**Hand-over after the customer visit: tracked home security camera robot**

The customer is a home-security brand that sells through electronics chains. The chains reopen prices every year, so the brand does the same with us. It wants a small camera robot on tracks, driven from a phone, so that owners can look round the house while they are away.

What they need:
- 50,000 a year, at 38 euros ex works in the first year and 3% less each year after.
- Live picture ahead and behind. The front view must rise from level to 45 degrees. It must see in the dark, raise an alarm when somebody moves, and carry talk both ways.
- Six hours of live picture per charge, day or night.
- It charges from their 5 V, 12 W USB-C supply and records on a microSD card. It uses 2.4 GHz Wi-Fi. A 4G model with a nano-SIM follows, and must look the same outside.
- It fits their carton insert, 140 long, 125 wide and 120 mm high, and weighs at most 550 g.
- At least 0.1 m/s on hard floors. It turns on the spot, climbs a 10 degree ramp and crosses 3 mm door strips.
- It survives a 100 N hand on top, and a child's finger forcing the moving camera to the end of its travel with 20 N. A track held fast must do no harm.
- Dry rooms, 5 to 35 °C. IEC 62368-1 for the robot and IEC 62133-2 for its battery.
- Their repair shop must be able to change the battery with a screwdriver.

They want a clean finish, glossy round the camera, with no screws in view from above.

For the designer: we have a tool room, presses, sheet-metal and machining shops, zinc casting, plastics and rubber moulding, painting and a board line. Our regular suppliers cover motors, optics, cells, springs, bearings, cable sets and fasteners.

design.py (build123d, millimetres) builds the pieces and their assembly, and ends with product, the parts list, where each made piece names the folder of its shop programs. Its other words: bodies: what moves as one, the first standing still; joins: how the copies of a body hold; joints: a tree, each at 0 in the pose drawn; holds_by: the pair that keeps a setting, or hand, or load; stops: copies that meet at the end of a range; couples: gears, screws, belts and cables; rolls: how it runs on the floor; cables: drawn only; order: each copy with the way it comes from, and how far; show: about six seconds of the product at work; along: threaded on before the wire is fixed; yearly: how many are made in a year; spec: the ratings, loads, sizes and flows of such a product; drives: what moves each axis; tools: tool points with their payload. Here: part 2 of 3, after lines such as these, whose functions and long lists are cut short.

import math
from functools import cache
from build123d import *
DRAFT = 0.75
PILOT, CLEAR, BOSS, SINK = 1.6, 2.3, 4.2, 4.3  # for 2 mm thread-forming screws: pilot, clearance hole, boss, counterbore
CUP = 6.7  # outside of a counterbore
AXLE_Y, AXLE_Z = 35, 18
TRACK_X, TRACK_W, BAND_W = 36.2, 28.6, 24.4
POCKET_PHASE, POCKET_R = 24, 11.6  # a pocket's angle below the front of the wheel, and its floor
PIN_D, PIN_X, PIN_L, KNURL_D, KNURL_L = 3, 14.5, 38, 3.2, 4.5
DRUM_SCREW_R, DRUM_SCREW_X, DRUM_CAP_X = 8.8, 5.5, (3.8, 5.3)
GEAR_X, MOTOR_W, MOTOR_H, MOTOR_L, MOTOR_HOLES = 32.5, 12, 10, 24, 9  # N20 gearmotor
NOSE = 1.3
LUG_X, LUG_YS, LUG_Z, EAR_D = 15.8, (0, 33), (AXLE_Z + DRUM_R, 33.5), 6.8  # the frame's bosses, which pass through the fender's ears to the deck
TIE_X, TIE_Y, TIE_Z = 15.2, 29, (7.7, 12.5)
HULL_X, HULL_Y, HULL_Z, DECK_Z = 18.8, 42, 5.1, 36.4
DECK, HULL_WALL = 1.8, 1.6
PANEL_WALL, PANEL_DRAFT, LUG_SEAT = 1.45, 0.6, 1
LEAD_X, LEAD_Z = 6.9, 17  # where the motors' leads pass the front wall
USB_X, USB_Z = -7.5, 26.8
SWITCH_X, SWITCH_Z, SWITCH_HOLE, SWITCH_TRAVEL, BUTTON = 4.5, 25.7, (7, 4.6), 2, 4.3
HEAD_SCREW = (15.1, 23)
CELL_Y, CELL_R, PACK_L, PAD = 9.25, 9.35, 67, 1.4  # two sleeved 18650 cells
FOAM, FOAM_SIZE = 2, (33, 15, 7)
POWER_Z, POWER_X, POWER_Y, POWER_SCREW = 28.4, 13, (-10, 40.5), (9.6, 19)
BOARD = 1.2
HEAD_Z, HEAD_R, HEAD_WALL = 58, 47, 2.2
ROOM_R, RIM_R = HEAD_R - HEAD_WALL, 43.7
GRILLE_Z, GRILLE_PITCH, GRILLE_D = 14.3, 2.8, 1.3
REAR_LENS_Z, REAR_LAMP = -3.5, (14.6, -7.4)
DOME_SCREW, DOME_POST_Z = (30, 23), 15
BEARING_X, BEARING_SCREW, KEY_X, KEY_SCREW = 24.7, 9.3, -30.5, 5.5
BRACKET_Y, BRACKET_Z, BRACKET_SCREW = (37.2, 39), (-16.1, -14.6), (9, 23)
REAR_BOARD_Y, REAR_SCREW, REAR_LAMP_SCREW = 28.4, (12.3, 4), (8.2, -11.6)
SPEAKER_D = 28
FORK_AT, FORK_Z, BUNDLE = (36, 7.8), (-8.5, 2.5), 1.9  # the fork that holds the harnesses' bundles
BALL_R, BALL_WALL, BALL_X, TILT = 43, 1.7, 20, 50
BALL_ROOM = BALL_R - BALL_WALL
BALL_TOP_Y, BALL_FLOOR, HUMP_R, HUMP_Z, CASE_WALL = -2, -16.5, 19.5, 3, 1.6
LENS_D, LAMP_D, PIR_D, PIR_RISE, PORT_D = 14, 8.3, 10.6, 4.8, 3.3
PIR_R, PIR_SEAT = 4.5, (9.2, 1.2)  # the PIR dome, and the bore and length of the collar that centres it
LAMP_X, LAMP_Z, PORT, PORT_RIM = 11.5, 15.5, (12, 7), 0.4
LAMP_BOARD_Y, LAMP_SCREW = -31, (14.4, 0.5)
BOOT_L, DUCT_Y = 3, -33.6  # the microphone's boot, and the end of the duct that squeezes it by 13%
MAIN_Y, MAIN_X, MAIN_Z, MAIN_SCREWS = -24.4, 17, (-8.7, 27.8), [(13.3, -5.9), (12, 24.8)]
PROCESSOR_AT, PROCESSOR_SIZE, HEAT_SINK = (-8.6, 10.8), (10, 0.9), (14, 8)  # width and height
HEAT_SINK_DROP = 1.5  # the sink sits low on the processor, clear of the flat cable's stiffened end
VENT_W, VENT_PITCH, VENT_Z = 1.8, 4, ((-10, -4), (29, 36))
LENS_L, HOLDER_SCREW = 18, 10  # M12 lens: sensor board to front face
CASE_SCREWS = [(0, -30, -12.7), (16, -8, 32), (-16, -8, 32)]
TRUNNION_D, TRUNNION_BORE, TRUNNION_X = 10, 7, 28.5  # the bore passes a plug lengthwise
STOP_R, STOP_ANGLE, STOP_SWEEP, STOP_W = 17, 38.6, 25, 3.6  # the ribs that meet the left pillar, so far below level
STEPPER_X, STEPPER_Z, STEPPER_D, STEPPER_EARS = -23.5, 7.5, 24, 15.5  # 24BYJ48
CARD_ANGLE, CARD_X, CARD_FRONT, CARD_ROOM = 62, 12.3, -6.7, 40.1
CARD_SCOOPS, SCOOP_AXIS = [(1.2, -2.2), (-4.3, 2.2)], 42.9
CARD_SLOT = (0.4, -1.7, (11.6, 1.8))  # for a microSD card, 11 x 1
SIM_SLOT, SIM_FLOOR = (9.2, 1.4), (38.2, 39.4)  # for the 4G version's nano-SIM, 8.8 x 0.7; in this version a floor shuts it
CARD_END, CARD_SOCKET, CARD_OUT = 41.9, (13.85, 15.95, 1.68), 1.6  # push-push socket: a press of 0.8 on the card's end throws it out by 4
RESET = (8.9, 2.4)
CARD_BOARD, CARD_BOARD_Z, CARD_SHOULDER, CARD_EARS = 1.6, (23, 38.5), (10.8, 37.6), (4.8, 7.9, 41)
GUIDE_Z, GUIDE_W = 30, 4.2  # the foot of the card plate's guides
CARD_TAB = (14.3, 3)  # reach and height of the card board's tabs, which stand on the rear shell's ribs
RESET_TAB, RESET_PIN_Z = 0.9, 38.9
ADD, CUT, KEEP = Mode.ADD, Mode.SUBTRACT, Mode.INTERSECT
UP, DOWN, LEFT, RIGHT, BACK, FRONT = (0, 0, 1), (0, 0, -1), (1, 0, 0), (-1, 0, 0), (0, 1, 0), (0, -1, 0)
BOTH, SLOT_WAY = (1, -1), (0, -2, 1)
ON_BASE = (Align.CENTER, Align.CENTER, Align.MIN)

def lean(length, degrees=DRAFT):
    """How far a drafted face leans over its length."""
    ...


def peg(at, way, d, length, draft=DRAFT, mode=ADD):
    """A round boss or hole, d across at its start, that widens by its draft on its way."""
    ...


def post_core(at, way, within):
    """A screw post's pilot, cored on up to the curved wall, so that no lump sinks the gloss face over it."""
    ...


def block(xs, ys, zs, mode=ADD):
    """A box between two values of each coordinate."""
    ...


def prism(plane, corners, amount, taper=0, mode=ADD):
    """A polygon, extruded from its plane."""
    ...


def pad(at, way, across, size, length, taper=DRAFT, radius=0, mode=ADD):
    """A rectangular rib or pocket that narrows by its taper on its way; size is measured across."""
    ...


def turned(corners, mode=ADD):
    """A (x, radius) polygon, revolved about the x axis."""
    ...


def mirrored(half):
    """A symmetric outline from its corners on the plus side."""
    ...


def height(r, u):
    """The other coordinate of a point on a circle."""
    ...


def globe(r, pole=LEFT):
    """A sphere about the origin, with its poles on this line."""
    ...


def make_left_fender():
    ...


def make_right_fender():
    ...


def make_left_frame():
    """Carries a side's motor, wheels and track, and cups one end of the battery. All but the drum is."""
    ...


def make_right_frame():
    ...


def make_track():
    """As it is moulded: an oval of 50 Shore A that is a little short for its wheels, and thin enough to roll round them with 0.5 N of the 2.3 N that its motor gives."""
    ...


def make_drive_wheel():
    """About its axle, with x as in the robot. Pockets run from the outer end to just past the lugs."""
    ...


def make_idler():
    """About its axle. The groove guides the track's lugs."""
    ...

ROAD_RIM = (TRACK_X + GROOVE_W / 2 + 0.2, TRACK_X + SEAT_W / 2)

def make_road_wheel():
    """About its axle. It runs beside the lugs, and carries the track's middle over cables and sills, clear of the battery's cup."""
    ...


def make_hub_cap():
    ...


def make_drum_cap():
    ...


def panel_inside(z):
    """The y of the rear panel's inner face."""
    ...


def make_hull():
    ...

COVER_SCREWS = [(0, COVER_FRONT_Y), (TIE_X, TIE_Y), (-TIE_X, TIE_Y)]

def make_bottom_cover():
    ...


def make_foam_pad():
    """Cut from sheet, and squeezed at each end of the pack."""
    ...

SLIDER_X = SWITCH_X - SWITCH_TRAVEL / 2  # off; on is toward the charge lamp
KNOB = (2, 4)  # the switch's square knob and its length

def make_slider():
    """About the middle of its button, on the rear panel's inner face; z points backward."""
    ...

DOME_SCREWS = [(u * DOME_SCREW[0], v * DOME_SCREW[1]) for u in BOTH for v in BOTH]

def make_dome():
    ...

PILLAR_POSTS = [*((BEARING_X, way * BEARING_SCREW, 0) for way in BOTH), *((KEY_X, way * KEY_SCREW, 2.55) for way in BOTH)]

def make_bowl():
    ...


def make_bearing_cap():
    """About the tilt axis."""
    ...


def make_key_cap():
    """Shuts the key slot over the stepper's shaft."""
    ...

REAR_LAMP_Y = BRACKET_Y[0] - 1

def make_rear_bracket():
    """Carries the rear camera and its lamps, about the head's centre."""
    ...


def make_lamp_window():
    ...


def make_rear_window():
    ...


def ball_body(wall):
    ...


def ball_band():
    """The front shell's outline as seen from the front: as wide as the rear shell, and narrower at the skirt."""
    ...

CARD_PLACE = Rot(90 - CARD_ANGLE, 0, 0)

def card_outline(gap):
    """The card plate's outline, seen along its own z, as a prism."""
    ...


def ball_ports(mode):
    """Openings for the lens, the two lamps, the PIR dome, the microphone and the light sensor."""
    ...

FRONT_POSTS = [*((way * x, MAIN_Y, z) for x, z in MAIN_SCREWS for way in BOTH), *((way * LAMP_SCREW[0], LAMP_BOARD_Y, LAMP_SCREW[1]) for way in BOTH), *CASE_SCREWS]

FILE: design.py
@cache
def make_ball_front():
    with BuildPart() as room:
        add(ball_body(BALL_WALL))
        # Tubes that hold the windows and the PIR dome, the microphone's duct, and screw posts
        peg((-PORT[0], DUCT_Y, PORT[1]), FRONT, PORT_D + 3.1, 10, mode=CUT)
        peg((0, LAMP_BOARD_Y - 1, LAMP_Z), FRONT, PIR_D + 2.2, 12, mode=CUT)
        for way in BOTH:
            peg((way * LAMP_X, LAMP_BOARD_Y - 1, LAMP_Z), FRONT, LAMP_D + 2.6, 12, mode=CUT)
        for at in FRONT_POSTS:
            peg(at, FRONT, BOSS - 0.2, 20, 0.5, CUT)
    with BuildPart() as shell:
        add(ball_band())
        add(ball_body(0), mode=KEEP)
        add(room.part, mode=CUT)
        add(CARD_PLACE * card_outline(0.15), mode=CUT)
        ball_ports(CUT)
        # Rounded rims at the lamps and the PIR dome
        mouths = shell.faces().filter_by(GeomType.SPHERE).sort_by(SortBy.AREA)[-1].inner_wires()
        fillet([edge for mouth in mouths if mouth.bounding_box().min.Z > PORT[1] for edge in mouth.edges()], PORT_RIM)
        add([post_core(at, FRONT, BALL_R - 0.75 * BALL_WALL) for at in FRONT_POSTS], mode=CUT)
    return shell.part


@cache
def ball_case(wall):
    """The rear shell's body, run out forward: a floor, a round hump about the stepper, and a back that slopes up to the card plate."""
    r, top = HUMP_R - wall, Vector(BALL_TOP_Y, BALL_ROOM)
    slope = math.atan2(top.Y - HUMP_Z, top.X) - math.acos(HUMP_R / (top - Vector(0, HUMP_Z)).length)
    low, high = (Vector(0, HUMP_Z) + Vector(math.cos(a), math.sin(a)) * r for a in (math.radians(1 - 90), slope))
    peak, toe = high + Vector(-math.sin(slope), math.cos(slope)) * 45, low - Vector(50, lean(50, 1))
    with BuildPart() as body:
        with BuildSketch(Plane.YZ):
            with BuildLine():
                RadiusArc(high, low, r)
                Polyline(low, toe, (toe.X, peak.Y), peak, high)
            make_face()
        extrude(amount=BALL_X, both=True)
        if wall:
            prism(Plane.XY.offset(-30), mirrored([(BALL_X - wall + lean(40), -52), (BALL_X - wall - lean(32), 20)]), 90, mode=KEEP)
    return body.part


STEPPER_SCREWS = [(way * STEPPER_EARS, STEPPER_Z) for way in BOTH]


def case_wells(mode):
    """The wells of the three screws that close the ball; the lowest is a channel in the floor."""
    for x, y, z in CASE_SCREWS:
        peg((x, y + 1.5, z), BACK, SINK, 50, mode=mode)
        peg((x, y, z), BACK, CLEAR, 2, 0, mode)
    x, y, z = CASE_SCREWS[0]
    pad((x, y + 1.5, z - 3), BACK, LEFT, (SINK - 0.3, 5.6), 50, -DRAFT, mode=mode)


def case_vents(mode):
    """Slots low in the hump and high in the back, through which air rises past the heat sink."""
    for (z0, z1), columns in zip(VENT_Z, ((-3.5, -2.5, -1.5, 1.5, 2.5, 3.5), range(-2, 3))):
        for k in columns:
            pad((k * VENT_PITCH, -3, (z0 + z1) / 2), BACK, LEFT, (VENT_W, z1 - z0), 24, -DRAFT, 0.6, mode)


def case_bores(mode):
    """What the side cores form: the stepper's opening and screw holes, and the trunnion's bore."""
    inside = BALL_X - 2.5
    peg((-inside, 0, STEPPER_Z), RIGHT, STEPPER_D + 0.4, 8, 0, mode)
    block((-inside, -inside - 8), (-6.2, 6.2), (STEPPER_Z, STEPPER_Z + 15.3), mode)
    for y, z in STEPPER_SCREWS:
        peg((-inside, y, z), RIGHT, 2.1, 8, 0, mode)
    peg((inside, 0, 0), LEFT, TRUNNION_BORE, 12, mode=mode)


@cache
def make_ball_rear():
    seat = (CARD_PLACE * Pos(0, GUIDE_W / 2, GUIDE_Z)).position
    with BuildPart() as ribs:  # their notches take the card board's tabs and the feet of its guides, and trap board and plate against the front shell
        for way in BOTH:
            pad((way * (CARD_X + 0.9), seat.Y - 3.6, seat.Z), BACK, LEFT, (1.1, 6.4), 30, -0.5)
        add(CARD_PLACE * Solid.make_box(40, 10, 10, Plane((-20, GUIDE_W / 2 - 9.9, GUIDE_Z - 0.05))), mode=CUT)
    with BuildPart() as room:
        add(ball_case(CASE_WALL))
        add(ribs.part, mode=CUT)
        for at in CASE_SCREWS:
            peg(at, BACK, CUP, 50, mode=CUT)
        x, y, z = CASE_SCREWS[0]
        pad((x, y, z - 3), BACK, LEFT, (CUP - 0.3, 5.6), 50, -DRAFT, mode=CUT)
    with BuildPart() as shell:
        add(ball_case(0))
        add(room.part, mode=CUT)
        add(globe(BALL_ROOM - 0.1), mode=KEEP)
        # Left: thrust collar, hollow trunnion and two stop ribs. Right: stand-offs for the stepper's ears
        turned([(BALL_X, 0), (BALL_X, 6.3), (BEARING_X - 2.4, 6.2), (BEARING_X - 2.4, TRUNNION_D / 2), (TRUNNION_X - 2.5, TRUNNION_D / 2), (TRUNNION_X, TRUNNION_D / 2 - 0.3), (TRUNNION_X, 0)])
        with BuildSketch(Plane.YZ.offset(BALL_X)):
            for start in (180 + STOP_ANGLE - STOP_SWEEP, TILT - STOP_ANGLE):
                SlotArc(Edge.make_circle(STOP_R, start_angle=start, end_angle=start + STOP_SWEEP), STOP_W)
        extrude(amount=5.5, taper=1)
        for y, z in STEPPER_SCREWS:
            peg((STEPPER_X, y, z), LEFT, 5.4, -BALL_X - STEPPER_X, 1)
        case_wells(CUT)
        case_vents(CUT)
        case_bores(CUT)
    return shell.part


def card_board_outline(gap):
    """A tab at each side takes the push on card and reset button; its top corners are clipped to lie inside the ball, and two ears carry the socket's front pads."""
    (low, high), (inner, outer, top), half = CARD_BOARD_Z, CARD_EARS, CARD_X - 0.1 + gap
    reach, foot, head = CARD_TAB[0] + gap, GUIDE_Z - gap, GUIDE_Z + CARD_TAB[1] + gap
    return mirrored([(half, low), (half, foot), (reach, foot), (reach, head), (half, head), (half, CARD_SHOULDER[1]), (CARD_SHOULDER[0], high), (outer + gap, high), (outer + gap, top + gap), (inner - gap, top + gap), (inner - 1 - gap, top - 1.3 + gap)])


def card_board_room(mode):
    """In the card plate, for the card board and its socket."""
    half, (_, y, (_, slot)) = CARD_EARS[1] + 0.1, CARD_SLOT
    prism(Plane.XZ.offset(-CARD_BOARD / 2 - 0.05), card_board_outline(0.1), CARD_BOARD + 0.1, mode=mode)
    block((-half, half), (y - slot / 2, y + slot / 2), (GUIDE_Z, CARD_END - CARD_OUT + 0.15), mode)


@cache
def make_card_plate():
    """About the head's centre, with z through its middle."""
    rx, ry = RESET
    with BuildPart() as flange:
        add(card_outline(1.1))
        add(globe(BALL_ROOM), mode=KEEP)
        block((-20, 20), (9, 40), (0, 50), CUT)
    with BuildPart() as finger:
        with BuildSketch():
            with BuildLine():
                ThreePointArc((-7, 0), (0, 2.3), (7, 0))
                Line((7, 0), (-7, 0))
            make_face()
        revolve(axis=Axis.X)
    with BuildPart() as pocket:  # thins the reset tab
        pad((rx, -0.3, 36), UP, LEFT, (3.6, 8.6), 7, 0, 1)
        add(globe(BALL_R - RESET_TAB), mode=KEEP)
    with BuildPart() as guides:  # take the card board
        for way in BOTH:
            pad((way * (CARD_X + 0.15), 0, GUIDE_Z), UP, LEFT, (2.1, GUIDE_W), 10, -DRAFT)
        # Backing for the blind slot
        pad((*CARD_SCOOPS[1], SIM_FLOOR[0]), UP, LEFT, (SIM_SLOT[0] + 2, SIM_SLOT[1] + 2), 3, -DRAFT)
        add(globe(BALL_ROOM - 0.5), mode=KEEP)
    with BuildPart() as plate:
        add(card_outline(0))
        add(globe(BALL_R), mode=KEEP)
        add(CARD_PLACE.inverse() * Solid.make_box(40, 40, 60, Plane((-20, BALL_TOP_Y - 4.5, 0))), mode=CUT)
        add(flange.part)
        add(globe(CARD_ROOM), mode=CUT)
        add(guides.part)
        card_board_room(CUT)
        # Scoops, deep enough for a nail to press the card 1.3 in, and the slots in their floors
        for x, y in CARD_SCOOPS:
            add(Pos(x, y, height(SCOOP_AXIS, x)) * Rot(0, math.degrees(math.asin(x / BALL_R)), 0) * finger.part, mode=CUT)
        pad((*CARD_SLOT[:2], 37.9), UP, LEFT, CARD_SLOT[2], 6, 0, mode=CUT)
        pad((*CARD_SCOOPS[1], SIM_FLOOR[1]), UP, LEFT, SIM_SLOT, 4, -DRAFT, mode=CUT)
        # Reset tab: a keyhole-shaped slit, and a pin that reaches the switch
        add(pocket.part, mode=CUT)
        with BuildSketch(Plane.XY.offset(38)):
            for r, half, mode in ((2.3, 1.7, ADD), (1.3, 0.7, CUT)):
                with Locations((rx, ry)):
                    Circle(r, mode=mode)
                    Rectangle(2 * half, 7, align=(Align.CENTER, Align.MAX), mode=mode)
        extrude(amount=6, mode=CUT)
        peg((rx, ry - 0.3, RESET_PIN_Z), UP, 1.5, 2.7, 1)
    return plate.part



POWER_HOLES = [(way * POWER_SCREW[0], POWER_SCREW[1]) for way in BOTH]
HOLDER_HOLES = [(way * HOLDER_SCREW, 0) for way in BOTH]
MAIN_HOLES = [(way * x, z) for x, z in MAIN_SCREWS for way in BOTH]
LAMP_HOLES = [(way * LAMP_SCREW[0], LAMP_SCREW[1]) for way in BOTH]
REAR_HOLES = [(way * REAR_SCREW[0], REAR_SCREW[1] - REAR_LENS_Z) for way in BOTH]
REAR_LAMP_HOLES = [(way * REAR_LAMP_SCREW[0], REAR_LAMP_SCREW[1] - REAR_LENS_Z) for way in BOTH]
REAR_LED = (REAR_LAMP[0], REAR_LAMP[1] - REAR_LENS_Z)
HOLE_D, NOTCH_R = 2.2, 7.5


def bare_board(corners, holes, thickness=BOARD, notch=0, radius=1):
    """A board with rounded corners and screw holes; notch is the way, up or down, that it opens round the lens."""
    with BuildPart() as board:
        with BuildSketch() as outline:
            Polygon(*corners, align=None)
            fillet(outline.vertices(), radius)
            if notch:
                with Locations((0, notch * 10)):
                    SlotCenterToCenter(20, 2 * NOTCH_R, rotation=90, mode=CUT)
            if holes:
                with Locations(*holes):
                    Circle(HOLE_D / 2, mode=CUT)
        extrude(amount=thickness)
    return board.part


def make_power_board():
    return bare_board(mirrored([(POWER_X, POWER_Y[0]), (POWER_X, POWER_Y[1])]), POWER_HOLES)


def make_main_board():
    return bare_board(mirrored([(MAIN_X, MAIN_Z[0]), (MAIN_X, MAIN_Z[1])]), MAIN_HOLES + HOLDER_HOLES)


def make_lamp_board():
    return bare_board(mirrored([(MAIN_X, -2.8), (MAIN_X, 18.8), (MAIN_X - 3, 21.8)]), LAMP_HOLES, notch=-1)


def make_card_board():
    return bare_board(card_board_outline(0), [], CARD_BOARD, radius=0.6)


def make_rear_camera_board():
    return bare_board(mirrored([(20.7, -10), (20.7, 10)]), REAR_HOLES + HOLDER_HOLES)


def make_rear_lamp_board():
    return bare_board(mirrored([(15, -10.9), (20, -8), (20, 3)]), REAR_LAMP_HOLES, notch=1)


HEAD = Pos(0, 0, HEAD_Z)


def facing(at, way):
    """In the head: a board or lens whose top looks forward or backward."""
    return HEAD * Location(Plane(at, x_dir=(-way[1], 0, 0), z_dir=way))


BOARD_PLACES = {
    "power": Pos(0, 0, POWER_Z),
    "main": facing((0, MAIN_Y + BOARD, 0), FRONT),
    "lamp": facing((0, LAMP_BOARD_Y + BOARD, 0), FRONT),
    "card": HEAD * CARD_PLACE * Location(Plane((0, -CARD_BOARD / 2, 0), x_dir=RIGHT, z_dir=BACK)),
    "rear": facing((0, REAR_BOARD_Y - BOARD, REAR_LENS_Z), BACK),
    "rear lamp": facing((0, REAR_LAMP_Y - BOARD, REAR_LENS_Z), BACK),
}

# Sockets with their keyed plugs: what is bought, then width, depth and height of the socket, how far the plug stands out, and whether it enters from the side
SOCKETS = {
    "Battery connector": ("JST PH 5-way top-entry socket with plug, two 2 A contacts a pole, 4 A", 11.9, 4.5, 6, 2, False),
    "Motor connector": ("JST SH 2-way top-entry socket with plug, 1 A", 4, 2.9, 4.25, 2, False),
    "Stepper connector": ("JST SH 5-way top-entry socket with plug, 1 A", 7, 2.9, 4.25, 2, False),
    "Body connector": ("JST SH 11-way top-entry socket with plug, two 1 A contacts a pole, 2 A", 13, 2.9, 4.25, 2, False),
    "Rear harness connector": ("JST SH 10-way top-entry socket with plug, 1 A", 12, 2.9, 4.25, 2, False),
    "Rear camera connector": ("JST SH 10-way side-entry socket with plug, 1 A", 12, 4.25, 2.9, 2, True),
    "Video connector": ("JST SH 7-way top-entry socket with plug", 9, 2.9, 4.25, 2, False),
    "Rear video connector": ("JST SH 7-way side-entry socket with plug", 9, 4.25, 2.9, 2, True),
    "Lead connector": ("JST SH 2-way side-entry socket with plug, 1 A", 4, 4.25, 2.9, 2, True),
    "Lamp connector": ("JST SH 3-way side-entry socket with plug, 1 A", 5, 4.25, 2.9, 2, True),
    "Flat cable connector": ("Hirose FH12 10-way 0.5 mm flat-cable socket", 9.1, 5.6, 2, 0.3, True),
    "Antenna connector": ("U.FL coaxial socket with plug", 2.6, 2.6, 1.25, 1.25, False),
    "Stacking socket": ("keyed board-to-board socket 2 x 5, 1.27 pitch, 1 A", 6.8, 3, 4.4, 0, False),
    "Stacking header": ("shrouded board-to-board header 2 x 5, 1.27 pitch, 1 A", 9.6, 5.2, 4.8, 0, False),
}
STACK_AT, STACK_PITCH, STACK_PIN = (-10.8, 14.2), 1.27, 0.4  # the socket's contacts grip the square pins
# Each socket's board, reference, middle, face (1 top, -1 underside) and the way of its mouth or key, in degrees from the board's x
PLUGGED = {
    "Battery connector-1": ("power", "BT1", (0, 24.6), -1, 90),
    "Motor connector-1": ("power", "J3", (9.7, 26.5), -1, 90),
    "Motor connector-2": ("power", "J4", (-9.7, 26.5), -1, 90),
    "Body connector-1": ("power", "J5", (0, 14), 1, 90),
    "Body connector-2": ("main", "J1", (9, 5.6), -1, 90),
    "Rear harness connector-1": ("main", "J2", (9.5, 16.1), -1, 90),
    "Stepper connector-1": ("main", "J3", (2.2, 0), -1, 90),
    "Stacking socket-1": ("main", "J4", STACK_AT, 1, 90),
    "Flat cable connector-1": ("main", "J5", (-2.2, 22.6), -1, 270),
    "Lead connector-1": ("main", "J6", (13.2, 9.5), 1, 270),
    "Antenna connector-1": ("main", "J7", (6.2, 24.8), -1, 90),
    "Video connector-1": ("main", "J8", (5.6, 10.85), -1, 90),
    "Stacking header-1": ("lamp", "J1", STACK_AT, -1, 90),
    "Flat cable connector-2": ("card", "J1", (2.2, 30), 1, 270),
    "Rear camera connector-1": ("rear", "J1", (-16.6, -2.5), -1, 180),
    "Lamp connector-1": ("rear", "J2", (-17.2, -5.8), 1, 180),
    "Lead connector-2": ("rear", "J3", (17.7, 6.4), 1, 90),
    "Lead connector-3": ("rear", "J4", (16.9, -5.6), 1, 180),
    "Rear video connector-1": ("rear", "J5", (0, -2.5), -1, 180),
    "Lamp connector-2": ("rear lamp", "J1", (-15.5, -1.3), -1, 180),
}
USB_SIZE, USB_Y = (8.94, 6.8, 3.2), HULL_Y - 0.3  # USB Type-C receptacle, and its mouth
SWITCH_SIZE, SWITCH_Y = (8.6, 4.4, 4.7), 39.2


def socket_place(copy):
    board, _, (x, y), face, way = PLUGGED[copy]
    top = CARD_BOARD if board == "card" else BOARD
    return BOARD_PLACES[board] * Pos(x, y, top if face > 0 else 0) * Rot(0, 0, way - 90) * Rot(0, 0 if face > 0 else 180, 0)


def make_connector(kind):
    """A socket with its plug in it, standing on the board; a side entry faces +y."""
    _, w, d, h, out, side = SOCKETS[kind]
    with BuildPart() as connector:
        block((-w / 2, w / 2), (-d / 2, d / 2), (0, h))
        if side:
            block((0.5 - w / 2, w / 2 - 0.5), (d / 2, d / 2 + out), (0.35, h - 0.35))
        else:
            block((0.5 - w / 2, w / 2 - 0.5), (0.4 - d / 2, d / 2 - 0.4), (h, h + out))
            block((-0.4, 0.4), (d / 2 - 0.4, d / 2), (h, h + out / 2))
    return connector.part


def make_stacking_socket():
    """On the main board; it plugs onto the lamp board's header as the board is set on its posts."""
    _, w, d, h, *_ = SOCKETS["Stacking socket"]
    with BuildPart() as socket:
        block((-w / 2, w / 2), (-d / 2, d / 2), (0, h))
        block((-0.8, 0.8), (d / 2, d / 2 + 0.5), (0, h))
        with Locations((0, 0, h)), GridLocations(STACK_PITCH, STACK_PITCH, 5, 2):
            Box(STACK_PIN, STACK_PIN, 2 * 3.4, mode=CUT)
    return socket.part


def make_stacking_header():
    """Its shroud's lead-in finds the socket before the pins do."""
    (_, w, d, h, *_), (_, inner_w, inner_d, deep, *_) = SOCKETS["Stacking header"], SOCKETS["Stacking socket"]
    floor = MAIN_Y - LAMP_BOARD_Y - BOARD - deep - 0.1
    with BuildPart() as header:
        block((-w / 2, w / 2), (-d / 2, d / 2), (0, h))
        pad((0, 0, floor), UP, LEFT, (inner_w + 0.2, inner_d + 0.2), h, 0, mode=CUT)
        pad((0, 0, h), DOWN, LEFT, (inner_w + 1.4, inner_d + 1.4), 0.8, 40, mode=CUT)
        block((-1, 1), (0, d), (floor, h), CUT)
        with Locations((0, 0, floor)), GridLocations(STACK_PITCH, STACK_PITCH, 5, 2):
            Box(STACK_PIN, STACK_PIN, 3, align=ON_BASE)
    return header.part


CARD_SOCKET_AT = (0, CARD_END - CARD_OUT - CARD_SOCKET[1] / 2)


def make_card_socket():
    """Hirose DM3AT, push-push; it hangs under its board, with its mouth toward +y."""
    w, d, h = CARD_SOCKET
    with BuildPart() as socket:
        block((-w / 2, w / 2), (-d / 2, d / 2), (-h, 0))
        pad((-CARD_SLOT[0], d / 2, -h / 2), FRONT, LEFT, (11.2, 1.1), 14.4, 0, mode=CUT)
    return socket.part


def make_processor():
    """QFN-88; it hangs under the main board."""
    w, h = PROCESSOR_SIZE
    with BuildPart() as chip:
        pad((0, 0, 0), DOWN, LEFT, (w, w), h, 0)
    return chip.part


def make_heat_sink():
    """Sticks on the processor, with its fins upright."""
    (w, h), top = HEAT_SINK, -PROCESSOR_SIZE[1]
    with BuildPart() as sink:
        pad((0, 0, top), DOWN, LEFT, (w, w), h, 0)
        with Locations((0, 0, top - h)), GridLocations(2.2, 0, 6, 1):
            Box(1.4, w, h - 1.5, align=ON_BASE, mode=CUT)
    return sink.part


def make_usb_socket():
    """Hangs under the board, its mouth at the origin."""
    w, d, h = USB_SIZE
    with BuildPart() as socket:
        with BuildSketch(Plane.XZ):
            RectangleRounded(w, h, 1.4)
        extrude(amount=d)
        with BuildSketch(Plane.XZ):
            RectangleRounded(8.34, 2.56, 1.1)
        extrude(amount=6.2, mode=CUT)
        block((-3.35, 3.35), (-6.2, -1.7), (-0.35, 0.35))
    return socket.part


def make_switch():
    w, d, h = SWITCH_SIZE
    with BuildPart() as switch:
        block((-w / 2, w / 2), (-d, 0), (POWER_Z - SWITCH_Z - h, POWER_Z - SWITCH_Z))
        pad((0, 0, 0), FRONT, LEFT, (KNOB[0] + SWITCH_TRAVEL, KNOB[0] + 0.1), 2.5, 0, mode=CUT)
        block((-1.6 - SWITCH_TRAVEL / 2, 1.6 + SWITCH_TRAVEL / 2), (-2.5, -0.8), (-1.5, 1.5), CUT)
    return switch.part

def make_switch_knob():
    with BuildPart() as knob:
        pad((0, -1, 0), BACK, LEFT, (KNOB[0], KNOB[0]), KNOB[1] + 1, 0)
        block((-1.5, 1.5), (-2.45, -0.85), (-1.45, 1.45))
    return knob.part


# ---------------------------------------------------------------- other bought parts


def make_gearmotor():
    """N20, about the drive axle."""
    rear, box = GEAR_X - MOTOR_L, GEAR_X - 9
    with BuildPart() as motor:
        peg((rear, 0, 0), LEFT, MOTOR_W, box - rear, 0)
        block((rear, box), (-7, 7), (-MOTOR_H / 2, MOTOR_H / 2), KEEP)
        block((box, GEAR_X), (-MOTOR_W / 2, MOTOR_W / 2), (-MOTOR_H / 2, MOTOR_H / 2))
        peg((rear, 0, 0), RIGHT, 4.6, 1.1, 0)
        peg((GEAR_X, 0, 0), LEFT, 4, 0.7, 0)
        peg((GEAR_X - 6, 0, 0), LEFT, 3.06, 7, 0, CUT)
        for way in BOTH:
            block((rear - 1.5, rear), (way * 4, way * 4.3), (-0.7, 0.7))
            peg((GEAR_X, way * MOTOR_HOLES / 2, 0), RIGHT, 1.6, 2.6, 0, CUT)
    return motor.part


def make_gearmotor_shaft():
    """3 mm D-shaft, 2.5 over the flat."""
    with BuildPart() as shaft:
        peg((GEAR_X - 5.9, 0, 0), LEFT, 3, 15.9, 0)
        chamfer(shaft.edges().sort_by(Axis.X)[-1], 0.3)
        block((GEAR_X + 2, GEAR_X + 10), (-2, 2), (1, 2), CUT)
    return shaft.part


def make_stepper():
    """24BYJ48, about the tilt axis."""
    face = STEPPER_X - 0.8
    with BuildPart() as motor:
        peg((face, 0, STEPPER_Z), LEFT, STEPPER_D, 19, 0)
        with BuildSketch(Plane.YZ.offset(face)):
            with Locations((0, STEPPER_Z)):
                SlotCenterToCenter(2 * STEPPER_EARS, 6)
            with Locations(*STEPPER_SCREWS):
                Circle(1.5, mode=CUT)
        extrude(amount=0.8)
        block((face + 1.5, face + 17), (-6, 6), (STEPPER_Z, STEPPER_Z + 15))
        peg((face, 0, 0), RIGHT, 9, 1.5, 0)
        peg((face + 4, 0, 0), RIGHT, 5.06, 6, 0, CUT)
    return motor.part


def make_stepper_shaft():
    """5 mm, 3 over its two flats."""
    face = STEPPER_X - 0.8
    with BuildPart() as shaft:
        peg((face + 3.9, 0, 0), RIGHT, 5, 13.7, 0)
        for way in BOTH:
            block((face - 3.8, face - 10), (way * 1.5, way * 3), (-3, 3), CUT)
    return shaft.part


def make_battery():
    """Two 18650 cells side by side in a sleeve, with their protection board in the lower valley."""
    with BuildPart() as pack:
        for way in BOTH:
            peg((-PACK_L / 2, way * CELL_Y, 0), LEFT, 2 * CELL_R, PACK_L, 0)
        block((-14, 14), (-3.5, 3.5), (-8.8, 0))
    return pack.part


def make_lens_holder():
    """M12 x 0.5 mount with its switched infrared filter, standing on the sensor's board."""
    with BuildPart() as holder:
        pad((0, 0, 0), UP, LEFT, (17, 17), 4.6, 0, 1)
        with BuildSketch():
            SlotCenterToCenter(2 * HOLDER_SCREW, 4.4)
        extrude(amount=5)
        peg((0, 0, 0), UP, LENS_D, 11.5, 0)
        peg((0, 0, 3), UP, 12, 9, 0, CUT)
        block((-6, 6), (-6, 6), (0, 2), CUT)
        block((-3.5, 3.5), (-3.5, 3.5), (0, 3), CUT)
        for x, y in HOLDER_HOLES:
            peg((x, y, 0), UP, PILOT, 5, 0, CUT)
    return holder.part


def make_lens():
    with BuildPart() as lens:
        peg((0, 0, 4), UP, 12, LENS_L - 8.5, 0)
        peg((0, 0, LENS_L - 4.5), UP, LENS_D, 4.5, 0)
        chamfer(lens.edges().sort_by(Axis.Z)[-1], 0.3)
        peg((0, 0, LENS_L), DOWN, 9.6, 3.6, 0, CUT)
        peg((0, 0, 4), UP, 4, LENS_L, 0, CUT)
    return lens.part


def make_lens_glass():
    """The stepped front group of the lens, with its small front element."""
    with BuildPart() as glass:
        with BuildSketch(Plane.XZ):
            with BuildLine():
                Polyline((0, -1.9), (0, -3.6), (4.8, -3.6), (4.8, -0.6), (3.3, -1.5), (3.1, -2), (2.3, -2.2), (2.1, -2.6), (1.5, -2.6))
                RadiusArc((1.5, -2.6), (0, -1.9), -1.96)
            make_face()
        revolve(axis=Axis.Z)
    return glass.part


def make_pir_dome():
    with BuildPart() as dome:
        for r, mode in ((PIR_R, ADD), (PIR_R - 0.6, CUT)):
            peg((0, 0, 0), UP, 2 * r, PIR_RISE, 0, mode)
            with Locations((0, 0, PIR_RISE)):
                Sphere(r, 0, 90, align=None, mode=mode)
            if mode == ADD:
                peg((0, 0, 0), UP, 12, 1, 0)
    return dome.part


MICROPHONE_AT = Vector(-PORT[0], LAMP_BOARD_Y, PORT[1])


def make_microphone():
    """An electret capsule, 4 x 1.5, about the head's centre."""
    with BuildPart() as microphone:
        peg(MICROPHONE_AT, FRONT, 4, 1.5, 0)
        peg(MICROPHONE_AT + Vector(FRONT) * 1.3, FRONT, 3, 0.2, 0, CUT)
    return microphone.part


def make_microphone_boot():
    """Grips the capsule, and seals between board and duct."""
    with BuildPart() as boot:
        peg(MICROPHONE_AT, FRONT, 5.6, BOOT_L, 0)
        peg(MICROPHONE_AT, FRONT, 4, 1.5, 0, CUT)
        peg(MICROPHONE_AT, FRONT, 2, BOOT_L, 0, CUT)
    return boot.part


SPEAKER_PLACE = Location(Plane((0, 0, 0), x_dir=BACK, z_dir=(-height(HEAD_R, GRILLE_Z), 0, GRILLE_Z)))


def make_speaker():
    """About the head's centre, looking along z; its gasket follows the dome."""
    front = height(ROOM_R, SPEAKER_D / 2)
    with BuildPart() as speaker:
        peg((0, 0, front - 2), UP, SPEAKER_D, 5, 0)
        peg((0, 0, front - 0.6), UP, SPEAKER_D - 5, 5, 0, CUT)
        peg((0, 0, front - 4.4), UP, 15, 2.4, 0)
        add(globe(ROOM_R - 0.03), mode=KEEP)
    return speaker.part


def make_antenna():
    """A flexible patch as it sticks in the ball's front shell, above the lamps."""
    with BuildPart() as antenna:
        block((-9, 9), (-45, -20), (23.4, 30.2))
        add(globe(BALL_ROOM - 0.03), mode=KEEP)
        add(globe(BALL_ROOM - 0.43), mode=CUT)
    return antenna.part


def make_pin():
    """The idler's axle; a straight knurl at each end bites into frame and hub cap, and ends short of the idler's bore."""
    with BuildPart() as pin:
        peg((0, 0, 0), UP, PIN_D, PIN_L, 0)
        chamfer(pin.edges().filter_by(GeomType.CIRCLE), 0.3)
        with BuildSketch(Plane.XY.offset(0.5), Plane.XY.offset(PIN_L - 0.5 - KNURL_L)):
            with PolarLocations(KNURL_D / 2 - 0.25, 12):
                RegularPolygon(0.25, 4)
        extrude(amount=KNURL_L)
    return pin.part


def make_screw(d, length, tapping=True):
    """Pan head with a cross recess."""
    head, high, tip = (0.95 * d, 0.83 * d, 0.8 * d) if tapping else (d, 1.3, 0.2)
    with BuildPart() as screw:
        with BuildSketch(Plane.XZ):
            Polygon((0, -length), (0.1 * d if tapping else d / 2 - tip, -length), (d / 2, tip - length), (d / 2, 0), (head, 0), (head, 0.55 * high), (0.66 * head, high), (0, high), align=None)
        revolve(axis=Axis.Z)
        for across in (LEFT, BACK):
            pad((0, 0, high), DOWN, across, (d, d / 4), high / 2, 0, mode=CUT)
    return screw.part


# ---------------------------------------------------------------- places


def head_toward(at, way):
    """A screw whose head bears at this point and looks this way."""
    return Location(Plane(at, z_dir=way))


def axle(way, y=-AXLE_Y):
    """On the left (1) or right (-1) end of an axle."""
    return Pos(0, y, AXLE_Z) * Rot(0, 0 if way > 0 else 180, 0)


def behind(board, holes):
    """Screws that come through a board from its underside."""
    return [BOARD_PLACES[board] * head_toward((x, y, 0), DOWN) for x, y in holes]


LENSES = [BOARD_PLACES[board] * Pos(0, 0, BOARD) for board in ("main", "rear")]
SCREWS = {
    "left drum": [axle(1) * head_toward((DRUM_SCREW_X, 0, way * DRUM_SCREW_R), RIGHT) for way in BOTH],
    "right drum": [axle(-1) * head_toward((DRUM_SCREW_X, 0, way * DRUM_SCREW_R), RIGHT) for way in BOTH],
    "power": behind("power", POWER_HOLES),
    "cover": [head_toward((x, y, TIE_Z[0] - 1.2), DOWN) for x, y in COVER_SCREWS],
    "lamp": behind("lamp", LAMP_HOLES),
    "main": behind("main", MAIN_HOLES),
    "front holder": behind("main", HOLDER_HOLES),
    "rear holder": behind("rear", HOLDER_HOLES),
    "rear lamp": behind("rear lamp", REAR_LAMP_HOLES),
    "rear": behind("rear", REAR_HOLES),
    "bracket": [HEAD * head_toward((way * BRACKET_SCREW[0], BRACKET_SCREW[1], BRACKET_Z[1] + 0.01), UP) for way in BOTH],
}
SHORT_SCREWS = {f"{side} deck": [head_toward((way * LUG_X, y, LUG_Z[1] + LUG_SEAT), UP) for y in LUG_YS] for side, way in zip(("left", "right"), BOTH)}  # end inside their lugs, clear of the cells
LONG_SCREWS = {
    "ball": [HEAD * head_toward((x, y + 1.5, z), BACK) for x, y, z in CASE_SCREWS],
    "caps": [HEAD * head_toward((x, y, z + 1.8), UP) for x, y, z in PILLAR_POSTS],
    "dome": [HEAD * head_toward((x, y, DOME_POST_Z - 1.6), DOWN) for x, y in DOME_SCREWS],
    "head": [head_toward((way * HEAD_SCREW[0], HEAD_SCREW[1], DECK_Z - DECK), DOWN) for way in BOTH],
}


def screws(*jobs):
    """The names of the screws that do these jobs."""
    named = [(job, f"{kind}-{k + 1}") for kind, table in (("Short screw", SHORT_SCREWS), ("Screw", SCREWS), ("Long screw", LONG_SCREWS)) for k, job in enumerate(job for job in table for _ in table[job])]
    return [name for job, name in named if job in jobs]


if __name__ == "__main__":
    short_screw, screw, long_screw = (make_screw(2, length) for length in (5, 6, 8))
    motor_screw, stepper_screw = make_screw(1.6, 3, False), make_screw(2.6, 6)
    gearmotor, gearmotor_shaft, pin, foam_pad = make_gearmotor(), make_gearmotor_shaft(), make_pin(), make_foam_pad()
    holder, lens, glass = make_lens_holder(), make_lens(), make_lens_glass()
    lamp_window, rear_window = make_lamp_window(), make_rear_window()
    connectors = {kind: make_connector(kind) for kind in SOCKETS if kind.endswith("connector")}

    def plugged(kind):
        return [socket_place(copy) * connectors[kind] for copy in PLUGGED if copy.startswith(kind)]

    assembly = Compound(children=[
        Location() * make_hull(),  # Hull-1
        Location() * make_bottom_cover(),  # Bottom cover-1
        Location() * make_left_fender(),  # Left fender-1
        Location() * make_right_fender(),  # Right fender-1
        Location() * make_left_frame(),  # Left track frame-1
        Location() * make_right_frame(),  # Right track frame-1
        *[Pos(way * TRACK_X, 0, AXLE_Z) * make_track() for way in BOTH],  # Track
        *[axle(way) * Rot(way * POCKET_PHASE, 0, 0) * make_drive_wheel() for way in BOTH],  # Drive wheel
        *[axle(way, AXLE_Y) * make_idler() for way in BOTH],  # Idler
        *[axle(way, 0) * make_road_wheel() for way in BOTH],  # Road wheel
        *[axle(way, AXLE_Y) * Pos(PIN_X, 0, 0) * Rot(0, 90, 0) * pin for way in BOTH],  # Idler pin
        *[axle(way, AXLE_Y) * make_hub_cap() for way in BOTH],  # Hub cap
        *[axle(way) * make_drum_cap() for way in BOTH],  # Drum cap
        *[axle(way) * gearmotor for way in BOTH],  # Gearmotor
        *[axle(way) * Rot(way * POCKET_PHASE, 0, 0) * gearmotor_shaft for way in BOTH],  # Gearmotor shaft
        *[axle(way) * head_toward((GEAR_X + NOSE, u * MOTOR_HOLES / 2, 0), LEFT) * motor_screw for way in BOTH for u in BOTH],  # Motor screw
        Pos(0, 0, AXLE_Z) * make_battery(),  # Battery-1
        *[axle(way, 0) * Location(Plane.YZ.offset(PACK_L / 2 + PAD - FOAM)) * foam_pad for way in BOTH],  # Foam pad
        BOARD_PLACES["power"] * make_power_board(),  # Power board-1
        Pos(USB_X, USB_Y, USB_Z) * make_usb_socket(),  # USB socket-1
        Pos(SWITCH_X, SWITCH_Y, SWITCH_Z) * make_switch(),  # Switch-1
        Pos(SLIDER_X, SWITCH_Y, SWITCH_Z) * make_switch_knob(),  # Switch knob-1
        Location(Plane((SLIDER_X, panel_inside(SWITCH_Z) - 0.05, SWITCH_Z), x_dir=RIGHT, z_dir=BACK)) * make_slider(),  # Slider-1
        HEAD * make_bowl(),  # Bowl-1
        HEAD * make_dome(),  # Dome-1
        HEAD * Pos(BEARING_X, 0, 0) * make_bearing_cap(),  # Bearing cap-1
        HEAD * Pos(KEY_X, 0, PILLAR_POSTS[2][2]) * make_key_cap(),  # Key cap-1
        HEAD * SPEAKER_PLACE * make_speaker(),  # Speaker-1
        HEAD * make_antenna(),  # Antenna-1
        HEAD * make_rear_bracket(),  # Rear bracket-1
        BOARD_PLACES["rear"] * make_rear_camera_board(),  # Rear camera board-1
        BOARD_PLACES["rear lamp"] * make_rear_lamp_board(),  # Rear lamp board-1
        HEAD * make_ball_front(),  # Ball front shell-1
        HEAD * make_ball_rear(),  # Ball rear shell-1
        HEAD * CARD_PLACE * make_card_plate(),  # Card plate-1
        BOARD_PLACES["card"] * make_card_board(),  # Card board-1
        BOARD_PLACES["card"] * Pos(*CARD_SOCKET_AT) * make_card_socket(),  # Card socket-1
        BOARD_PLACES["main"] * make_main_board(),  # Main board-1
        BOARD_PLACES["main"] * Pos(*PROCESSOR_AT) * make_processor(),  # Processor-1
        BOARD_PLACES["main"] * Pos(*PROCESSOR_AT) * Pos(0, -HEAT_SINK_DROP) * make_heat_sink(),  # Heat sink-1
        socket_place("Stacking socket-1") * make_stacking_socket(),  # Stacking socket-1
        socket_place("Stacking header-1") * make_stacking_header(),  # Stacking header-1
        BOARD_PLACES["lamp"] * make_lamp_board(),  # Lamp board-1
        BOARD_PLACES["lamp"] * Pos(0, LAMP_Z, BOARD) * make_pir_dome(),  # PIR dome-1
        HEAD * make_microphone(),  # Microphone-1
        HEAD * make_microphone_boot(),  # Microphone boot-1
        HEAD * make_stepper(),  # Stepper-1
        HEAD * make_stepper_shaft(),  # Stepper shaft-1
        *[HEAD * head_toward((STEPPER_X - 0.8, y, z), RIGHT) * stepper_screw for y, z in STEPPER_SCREWS],  # Stepper screw
        *[BOARD_PLACES["lamp"] * Pos(way * LAMP_X, LAMP_Z, BOARD) * lamp_window for way in BOTH],  # Lamp window
        *[BOARD_PLACES["rear lamp"] * Pos(way * REAR_LED[0], REAR_LED[1], BOARD) * rear_window for way in BOTH],  # Rear window
        *[place * holder for place in LENSES],  # Lens holder
        *[place * lens for place in LENSES],  # Lens
        *[place * Pos(0, 0, LENS_L) * glass for place in LENSES],  # Lens glass
        *plugged("Battery connector"),  # Battery connector
        *plugged("Motor connector"),  # Motor connector
        *plugged("Stepper connector"),  # Stepper connector
        *plugged("Body connector"),  # Body connector
        *plugged("Rear harness connector"),  # Rear harness connector
        *plugged("Rear camera connector"),  # Rear camera connector
        *plugged("Video connector"),  # Video connector
        *plugged("Rear video connector"),  # Rear video connector
        *plugged("Lead connector"),  # Lead connector
        *plugged("Lamp connector"),  # Lamp connector
        *plugged("Flat cable connector"),  # Flat cable connector
        *plugged("Antenna connector"),  # Antenna connector
        *[place * short_screw for places in SHORT_SCREWS.values() for place in places],  # Short screw
        *[place * screw for places in SCREWS.values() for place in places],  # Screw
        *[place * long_screw for places in LONG_SCREWS.values() for place in places],  # Long screw
    ])


# ---------------------------------------------------------------- product

WHITE, BLACK = "#f1f1f3 plastic", "#0b0b0d gloss plastic"
BOARD_COPIES = {"power": "Power board-1", "main": "Main board-1", "lamp": "Lamp board-1", "card": "Card board-1", "rear": "Rear camera board-1", "rear lamp": "Rear lamp board-1"}
GEARMOTOR = "N20 geared DC motor 3.7 V 150:1 150 rpm, 0.6 A stall"
STEPPER = "24BYJ48 geared stepper motor 5 V 64:1, 0.2 A"
SWITCH = "right-angle slide switch SPDT 12 V 0.1 A, 2 mm travel"
LENS = "M12 x 0.5 camera lens 2.8 mm"
MICROPHONE = "electret microphone 4 mm 2 V in a silicone boot"


def made(name, material, finish):
    return {name: {"folder": name.lower().replace(" ", "_"), "material": material, "finish": finish}}


def sockets_on(*boards):
    return [copy for copy, (board, *_) in PLUGGED.items() if board in boards]


def put(copies, way=None, travel=12):
    step = {"put": [copies] if isinstance(copies, str) else copies}
    return {**step, "from": list(way), "travel": travel} if way else step


def populated(board, *steps):
    """A board is built aside, with its sockets."""
    sockets = [put(copy, socket_place(copy).z_axis.direction, 8) for copy in sockets_on(board)]
    return {"group": f"{board} board", "steps": [put(BOARD_COPIES[board]), *sockets, *steps]}


def camera(n, way, job):
    return [put(f"Lens holder-{n}", way), put(screws(job), -Vector(way)), put([f"Lens-{n}", f"Lens glass-{n}"], way)]


def track_unit(side, n, way):
    """All goes onto the frame in the open, each wheel on its axle; the fender comes down over it last."""
    out, back = Vector(way, 0, 0), Vector(-way, 0, 0)
    return {"group": f"{side} unit", "steps": [
        put(f"{side.title()} track frame-1"), put(f"Foam pad-{n}", back, 22),
        put([f"Gearmotor-{n}", f"Gearmotor shaft-{n}"], back, 42), put([f"Motor screw-{2 * n - 1}", f"Motor screw-{2 * n}"], out), put(f"Drum cap-{n}", back), put(screws(f"{side} drum"), back),
        put(f"Idler pin-{n}", out), put(f"Idler-{n}", out, 35), put(f"Road wheel-{n}", out, 18), put(f"Drive wheel-{n}", out, 25),
        {"put": [f"Track-{n}"], "in_place": "opened"},  # the track is a closed ring that is stretched on
        put(f"{side.title()} fender-1", UP, 40), put(f"Hub cap-{n}", out)]}


CARD_IN = -CARD_PLACE.z_axis.direction


def plug_end(copy, shift=0, arriving=False):
    """Where a wire leaves a plug, so far along its row of pins, and the way it runs there."""
    _, _, d, h, out, side = SOCKETS[copy.rsplit("-", 1)[0]]
    place = socket_place(copy)
    way = (place.y_axis if side else place.z_axis).direction
    return (place * Pos((shift, d / 2 + out, h / 2) if side else (shift, 0, h + out))).position, way * (-1 if arriving else 1)


def lead(d, colour, fixed=(), tilting=()):
    """A cable through points on the frame, then on the ball; a point may come with the cable's way there."""
    stops = [(body, *(stop if len(tuple(stop)) == 2 else (stop, None))) for body, run in (("frame", fixed), ("ball", tilting)) for stop in run]
    points = [Vector(at) for _, at, _ in stops]
    ways = [Vector(way) if way else (points[k + 1] - points[k]).normalized() + (points[k] - points[k - 1]).normalized() for k, (_, _, way) in enumerate(stops)]
    return {"d": d, "finish": f"{colour} plastic", "through": [[body, [round(u, 2) for u in at], [round(u, 2) for u in way.normalized()]] for (body, *_), at, way in zip(stops, points, ways)]}


def motor_lead(n, way, pole):
    """From a motor's tag out of the drum, under the cells and up to its plug."""
    x, plug = way * (LEAD_X + 0.5 * pole), plug_end(f"Motor connector-{n}", -0.5 * way * pole, True)
    tag = [((way * 7.4, 4.3 - AXLE_Y, AXLE_Z), BACK)] if pole > 0 else [((way * 7.1, -4 - AXLE_Y, AXLE_Z), (-0.7 * way, 1, 0)), ((way * 6.2, -AXLE_Y, AXLE_Z - 0.2), BACK)]
    return lead(0.8, "red" if pole > 0 else "black", [*tag, ((x, -23.6, LEAD_Z), (0, 1, -0.1)), ((x, -20.2, 13.6), (0, 0.4, -1)), ((x, -11, FLOOR_RUN), BACK), ((x, 16, FLOOR_RUN), BACK), plug])


def battery_lead(x, colour):
    """From the pack's protection board, under the rear cell and up to its plug."""
    return lead(1.1, colour, [((-x, -1, 9.2), (0, 1, -0.8)), ((-x, 6, FLOOR_RUN), BACK), ((-x, 15, FLOOR_RUN), BACK), plug_end("Battery connector-1", x, True)])


# Five bundles lie in a ring through the trunnion, and wind on in a loop of 90 round the ball's hump: y, z and heading of its middle
FLOOR_RUN, RING_R, LOOP_X, LOOP_LAY = 7.4, 1.75, 10.6, 14
LOOP = [(-2.7, 7.3, 110), (4.4, 17.2, 0), (11.2, 13.1, -57), (14.8, 3, -90), (0, -11.8, 180), (-8.6, -3, 90)]


def through_trunnion(d, colour, start, fork, angle, end):
    """A bundle by its way to the fork, its place there and in the ring, and its way from the loop to its plug."""
    ring = Vector(0, RING_R, 0).rotate(Axis.X, angle) + Vector(0, 0, HEAD_Z)
    loop = []
    for k, (y, z, heading) in enumerate(LOOP):
        way = Vector(BACK).rotate(Axis.X, heading)
        loop.append((Vector(LOOP_X, y, HEAD_Z + z) + Vector(RING_R, 0, 0).rotate(Axis((0, 0, 0), way), LOOP[0][2] + LOOP_LAY * k - angle), way))
    at = Vector(FORK_AT[0] + fork[0] * BUNDLE / 2, FORK_AT[1], fork[1])
    return lead(d, colour, [*start, (at, (0, -1, (ring.Z - at.Z) / 8)), (ring + Vector(TRUNNION_X, 0, 0), RIGHT)], [(ring + Vector(BALL_X - CASE_WALL, 0, 0), RIGHT), *loop, *end])


def body_harness(d, colour, half, shift):
    """Up through the head's seat and round the left pillar: four AWG 28 wires for 5 V and ground, or seven AWG 32 for signals."""
    run = [((5.8 - 2.7 * half, 14 + half, 42.4), LEFT), ((19, 15.5 + half, 42.6), LEFT), ((29.5 + 0.4 * half, 15.5 + half, 46), (1, -0.1, 0.5))]
    return through_trunnion(d, colour, [plug_end("Body connector-1", shift), *run], (half, 53.2), 270 - 36 * half, [plug_end("Body connector-2", shift, True)])


def rear_harness(colour, half):
    """Five AWG 30 wires from the rear camera, round the dome's post, each to the pin of its own number: 6 to 10 (half 1), which pass behind the others in the ball, or 1 to 5."""
    z = 52 + 2.5 * half
    run = [((29.6, 28, z + 0.8), LEFT), ((35.2, 22, z + 2), (0.1, -1, 0.2))]
    shift, passing = -2.5 * half, [(11, -7, 68)] if half > 0 else []
    return through_trunnion(1.6, colour, [plug_end("Rear camera connector-1", shift), *run], (0, 59.3) if half > 0 else (1, 56.8), 126 - 36 * half, [*passing, plug_end("Rear harness connector-1", shift, True)])


def video_cable():
    """Clock and data of the rear camera: two 100 ohm twisted pairs of AWG 36, each in a foil with its drain wire, under a braid."""
    run = [((14, 23, 51.5), (1, -0.15, 0)), ((24, 20, 53), (1, -0.5, 0.2))]
    return through_trunnion(1.8, "blue", [plug_end("Rear video connector-1"), *run], (-1, 56.8), 18, [plug_end("Video connector-1", 0, True)])


def stepper_lead(u, colour):
    """Loops round the hump, 70 long, so that it is plugged in while the shells lie apart. Red, the coils' common, is on pin 1 (5 V)."""
    x = PLUGGED["Stepper connector-1"][2][0] - u
    run = [((x, 8, 76), (0, 1, -1)), ((x, 15.5, 61), DOWN), ((x, 3, 50.5), FRONT), ((x, -8, 54), (0, -1, 0.8))]
    return lead(0.7, colour, tilting=[((STEPPER_X + 16.2, u, 79), LEFT), *run, plug_end("Stepper connector-1", u, True)])


def speaker_lead(pole):
    """Loops along the bowl's right side, 120 long, so that it is plugged in with the dome lying beside the bowl."""
    tag = (HEAD * SPEAKER_PLACE * Pos(10.5, 2 * pole, height(ROOM_R, SPEAKER_D / 2) - 2)).position
    run = [(-22.5, 30.5, 69.5), (-27, 30.5, 61), (-34, 26.5, 52), (-40, 10, 49), (-40, -10, 49), (-39, -14, 52.5), (-40, -10, 56), (-39, 7, 56), (-34.5, 15, 62)]
    return lead(0.7, "red" if pole > 0 else "black", [plug_end("Lead connector-2", 0.5 * pole), *[Vector(at) + Vector(0.4, -0.4, 0) * pole for at in run], (tag, (-1, -0.6, 0.6))])


CABLES = [
    *[motor_lead(n, way, pole) for n, way in ((1, 1), (2, -1)) for pole in BOTH],
    *[battery_lead(2 * u, colour) for u, colour in enumerate(("red", "black", "yellow", "black", "red"), -2)],
    body_harness(BUNDLE, "red", 1, -3.5),
    body_harness(1.7, "black", -1, 2),
    rear_harness("grey", 1),
    rear_harness("white", -1),
    video_cable(),
    *[stepper_lead(u, colour) for u, colour in enumerate(("blue", "pink", "yellow", "orange", "red"), -2)],
    # The antenna's coaxial lead, over the main board's top edge, and the card board's flat cable, with a loop of 40
    lead(0.8, "black", tilting=[((6.2, -29, 85.6), (0, 1, 0.4)), ((6.2, -24, 87.2), BACK), ((6.2, -21.2, 84.1), DOWN)]),
    lead(0.3, "white", tilting=[plug_end("Flat cable connector-1"), ((-2.2, -22.2, 75.7), DOWN), ((-2.2, -21.2, 74.7), BACK), ((-2.2, -14.5, 74.7), BACK), ((-2.2, -12.5, 72.5), DOWN), ((-2.2, -9, 66), BACK), ((-2.2, -6.5, 73), UP), plug_end("Flat cable connector-2", 0, True)]),
    *[lead(0.5, colour, tilting=[plug_end("Lead connector-1", 0.5 * pole), ((8.5, -26.5 + 0.4 * pole, 61.1), RIGHT)]) for pole, colour in ((1, "red"), (-1, "black"))],
    *[lead(0.5, colour, [plug_end("Lead connector-3", 0.5 * pole), (plug_end("Lead connector-3", 0.5 * pole)[0] + Vector(4.3, 0, 0.6), LEFT)]) for pole, colour in ((1, "red"), (-1, "black"))],
    *[speaker_lead(pole) for pole in BOTH],
    *[lead(0.5, colour, [plug_end("Lamp connector-1", u), ((24 - 0.75 * u, 31.7, 51), (0, 0.8, 1 - 0.4 * u)), plug_end("Lamp connector-2", u, True)]) for u, colour in enumerate(("red", "white", "black"), -1)],
]

product = {
    "name": "Tracked home security camera robot",
    "yearly": 50000,
    "pieces": {
        **{k: v for name in ("Hull", "Bottom cover", "Left fender", "Right fender", "Left track frame", "Right track frame", "Hub cap", "Drum cap", "Slider", "Bowl", "Bearing cap", "Key cap") for k, v in made(name, "ABS", WHITE).items()},
        **{k: v for name in ("Dome", "Ball front shell", "Ball rear shell", "Card plate", "Rear bracket") for k, v in made(name, "ABS", BLACK).items()},
        **made("Drive wheel", "acetal (POM)", WHITE),
        **made("Idler", "acetal (POM)", WHITE),
        **made("Road wheel", "acetal (POM)", WHITE),
        **made("Track", "silicone", "black rubber"),
        **made("Lamp window", "PC", "clear"),
        **made("Rear window", "PC", "clear"),
        **made("Foam pad", "foam", "dark grey foam"),
        **{k: v for copy in BOARD_COPIES.values() for k, v in made(copy[:-2], "FR4", "black plastic").items()},
        "Gearmotor": {"bought": GEARMOTOR, "material": "steel", "finish": "zinc steel", "grams": 9,
                      "threads": [{"male": False, "d": 1.6, "pitch": 0.35, "from": [GEAR_X, way * MOTOR_HOLES / 2, 0], "to": [GEAR_X - 2.6, way * MOTOR_HOLES / 2, 0]} for way in BOTH]},
        "Gearmotor shaft": {"bought": GEARMOTOR, "material": "steel", "finish": "steel", "grams": 1},
        "Stepper": {"bought": STEPPER, "material": "steel", "finish": "zinc steel", "grams": 26},
        "Stepper shaft": {"bought": STEPPER, "material": "brass", "finish": "brass", "grams": 2},
        "Battery": {"bought": "lithium-ion battery pack 3.6 V 7000 mAh, two 3500 mAh 18650 cells in parallel, with protection board and thermistor 10k B3435", "finish": "#182a52 plastic", "grams": 102},
        "Lens holder": {"bought": "M12 lens holder with switched infrared filter 3.3 V", "material": "ABS", "finish": "black plastic", "grams": 2.5,
                        "threads": [{"male": False, "d": 12, "pitch": 0.5, "from": [0, 0, 11.5], "to": [0, 0, 3]}]},
        "Lens": {"bought": LENS, "material": "aluminium", "finish": "#1b1b1d matt plastic", "grams": 4, "threads": [{"male": True, "d": 12, "pitch": 0.5, "from": [0, 0, LENS_L - 4.5], "to": [0, 0, 4]}]},
        "Lens glass": {"bought": LENS, "material": "glass", "finish": "#071214 gloss plastic", "grams": 0.5},
        "PIR dome": {"bought": "PIR Fresnel dome 9 mm, black", "material": "HDPE", "finish": "#17171a gloss plastic", "grams": 0.2},
        "Microphone": {"bought": MICROPHONE, "material": "brass", "finish": "nickel", "grams": 0.1},
        "Microphone boot": {"bought": MICROPHONE, "material": "silicone", "finish": "black rubber", "grams": 0.15},
        "Speaker": {"bought": "speaker 28 mm 8 ohm 1 W with gasket", "material": "steel", "finish": "blackened steel", "grams": 6},
        "Antenna": {"bought": "self-adhesive flexible antenna 2.4 GHz", "finish": "black plastic", "grams": 0.5},
        "Processor": {"bought": "dual-camera video processor QFN-88, 0.7 W", "finish": "black plastic", "grams": 0.25},
        "Heat sink": {"bought": "heat sink 14 x 14 x 8 with thermal tape, 28 K/W", "material": "aluminium 6063-T6", "finish": "aluminium", "grams": 2.2},
        "Card socket": {"bought": "Hirose DM3AT push-push microSD socket", "material": "stainless steel 304", "finish": "stainless steel", "inside": "black plastic", "grams": 0.5},
        "USB socket": {"bought": "USB-C socket 6-pin 5 V 3 A", "material": "stainless steel 304", "finish": "stainless steel", "inside": "black plastic", "grams": 0.8},
        "Switch": {"bought": SWITCH, "material": "steel", "finish": "zinc steel", "grams": 0.5},
        "Switch knob": {"bought": SWITCH, "material": "acetal (POM)", "finish": "black plastic", "grams": 0.1},
        **{kind: {"bought": sold, "material": "PA6", "finish": "#e8e0c8 plastic", "grams": round(w * d * h / 700, 2)} for kind, (sold, w, d, h, *_) in SOCKETS.items()},
        "Idler pin": {"bought": "steel axle 3 x 38, both ends straight-knurled to 3.2", "material": "steel", "finish": "zinc steel", "grams": 2.1},
        "Short screw": {"bought": "TAPPING 2x5"},
        "Screw": {"bought": "TAPPING 2x6"},
        "Long screw": {"bought": "TAPPING 2x8"},
        "Stepper screw": {"bought": "TAPPING 2.6x6"},
        "Motor screw": {"bought": "ISO7045 M1.6x3"},  # bought with a thread-locking patch
    },
    "bodies": {
        "frame": ["Hull-1"],
        "left wheel": ["Drive wheel-1", "Gearmotor shaft-1"],
        "right wheel": ["Drive wheel-2", "Gearmotor shaft-2"],
        "left idler": ["Idler-1"],
        "right idler": ["Idler-2"],
        "left road wheel": ["Road wheel-1"],
        "right road wheel": ["Road wheel-2"],
        "slider": ["Slider-1", "Switch knob-1"],
        "ball": ["Ball front shell-1", "Ball rear shell-1", "Card plate-1", "Card board-1", "Main board-1", "Lamp board-1", "PIR dome-1", "Microphone-1", "Microphone boot-1", "Stepper-1", "Stepper screw-1", "Stepper screw-2",
                 "Card socket-1", "Processor-1", "Heat sink-1", "Antenna-1", "Lamp window-1", "Lamp window-2", "Lens holder-1", "Lens-1", "Lens glass-1", *sockets_on("main", "lamp", "card"), *screws("lamp", "main", "front holder", "ball")],
    },
    "joins": [
        *[[f"Gearmotor shaft-{n}", f"Drive wheel-{n}", "press"] for n in (1, 2)],
        *[[f"Idler pin-{n}", f"Hub cap-{n}", "press"] for n in (1, 2)],
        ["Idler pin-1", "Left track frame-1", "press"],
        ["Idler pin-2", "Right track frame-1", "press"],
        ["Foam pad-1", "Left track frame-1", "glue"],
        ["Foam pad-2", "Right track frame-1", "glue"],
        ["Heat sink-1", "Processor-1", "glue"],
        # The glass comes fixed in its barrel; a drop of glue on the barrel's thread locks the focus
        *[[f"Lens glass-{n}", f"Lens-{n}", "glue"] for n in (1, 2)],
        ["Speaker-1", "Dome-1", "glue"],
        ["Antenna-1", "Ball front shell-1", "glue"],
        ["Processor-1", "Main board-1", "solder"],
        ["Card socket-1", "Card board-1", "solder"],
        ["USB socket-1", "Power board-1", "solder"],
        ["Switch-1", "Power board-1", "solder"],
        ["Microphone-1", "Lamp board-1", "solder"],
        *[[copy, BOARD_COPIES[board], "solder"] for copy, (board, *_) in PLUGGED.items()],
    ],

    # The card plate's reset tab also moves: it bends 0.4 to close its switch
    "joints": [
        {"name": "left drive", "type": "hinge", "on": "frame", "moves": "left wheel", "at": [TRACK_X, -AXLE_Y, AXLE_Z], "axis": [1, 0, 0]},
        {"name": "right drive", "type": "hinge", "on": "frame", "moves": "right wheel", "at": [-TRACK_X, -AXLE_Y, AXLE_Z], "axis": [1, 0, 0]},
        {"name": "left idler", "type": "hinge", "on": "frame", "moves": "left idler", "at": [TRACK_X, AXLE_Y, AXLE_Z], "axis": [1, 0, 0]},
        {"name": "right idler", "type": "hinge", "on": "frame", "moves": "right idler", "at": [-TRACK_X, AXLE_Y, AXLE_Z], "axis": [1, 0, 0]},
        {"name": "left road wheel", "type": "hinge", "on": "frame", "moves": "left road wheel", "at": [sum(ROAD_RIM) / 2, 0, AXLE_Z], "axis": [1, 0, 0]},
        {"name": "right road wheel", "type": "hinge", "on": "frame", "moves": "right road wheel", "at": [-sum(ROAD_RIM) / 2, 0, AXLE_Z], "axis": [1, 0, 0]},
        {"name": "tilt", "type": "hinge", "on": "frame", "moves": "ball", "at": [0, 0, HEAD_Z], "axis": [-1, 0, 0], "range": [0, TILT]},
        {"name": "power", "type": "slide", "on": "frame", "moves": "slider", "at": [SLIDER_X, HULL_Y, SWITCH_Z], "axis": [1, 0, 0], "range": [0, SWITCH_TRAVEL], "holds_by": ["Switch knob-1", "Switch-1"]},
    ],
    "stops": [
        *[{"joint": "power", "at": at, "between": ["Switch knob-1", "Switch-1"]} for at in (0, SWITCH_TRAVEL)],
        *[{"joint": "tilt", "at": at, "between": ["Ball rear shell-1", "Bowl-1"]} for at in (0, TILT)],
    ],
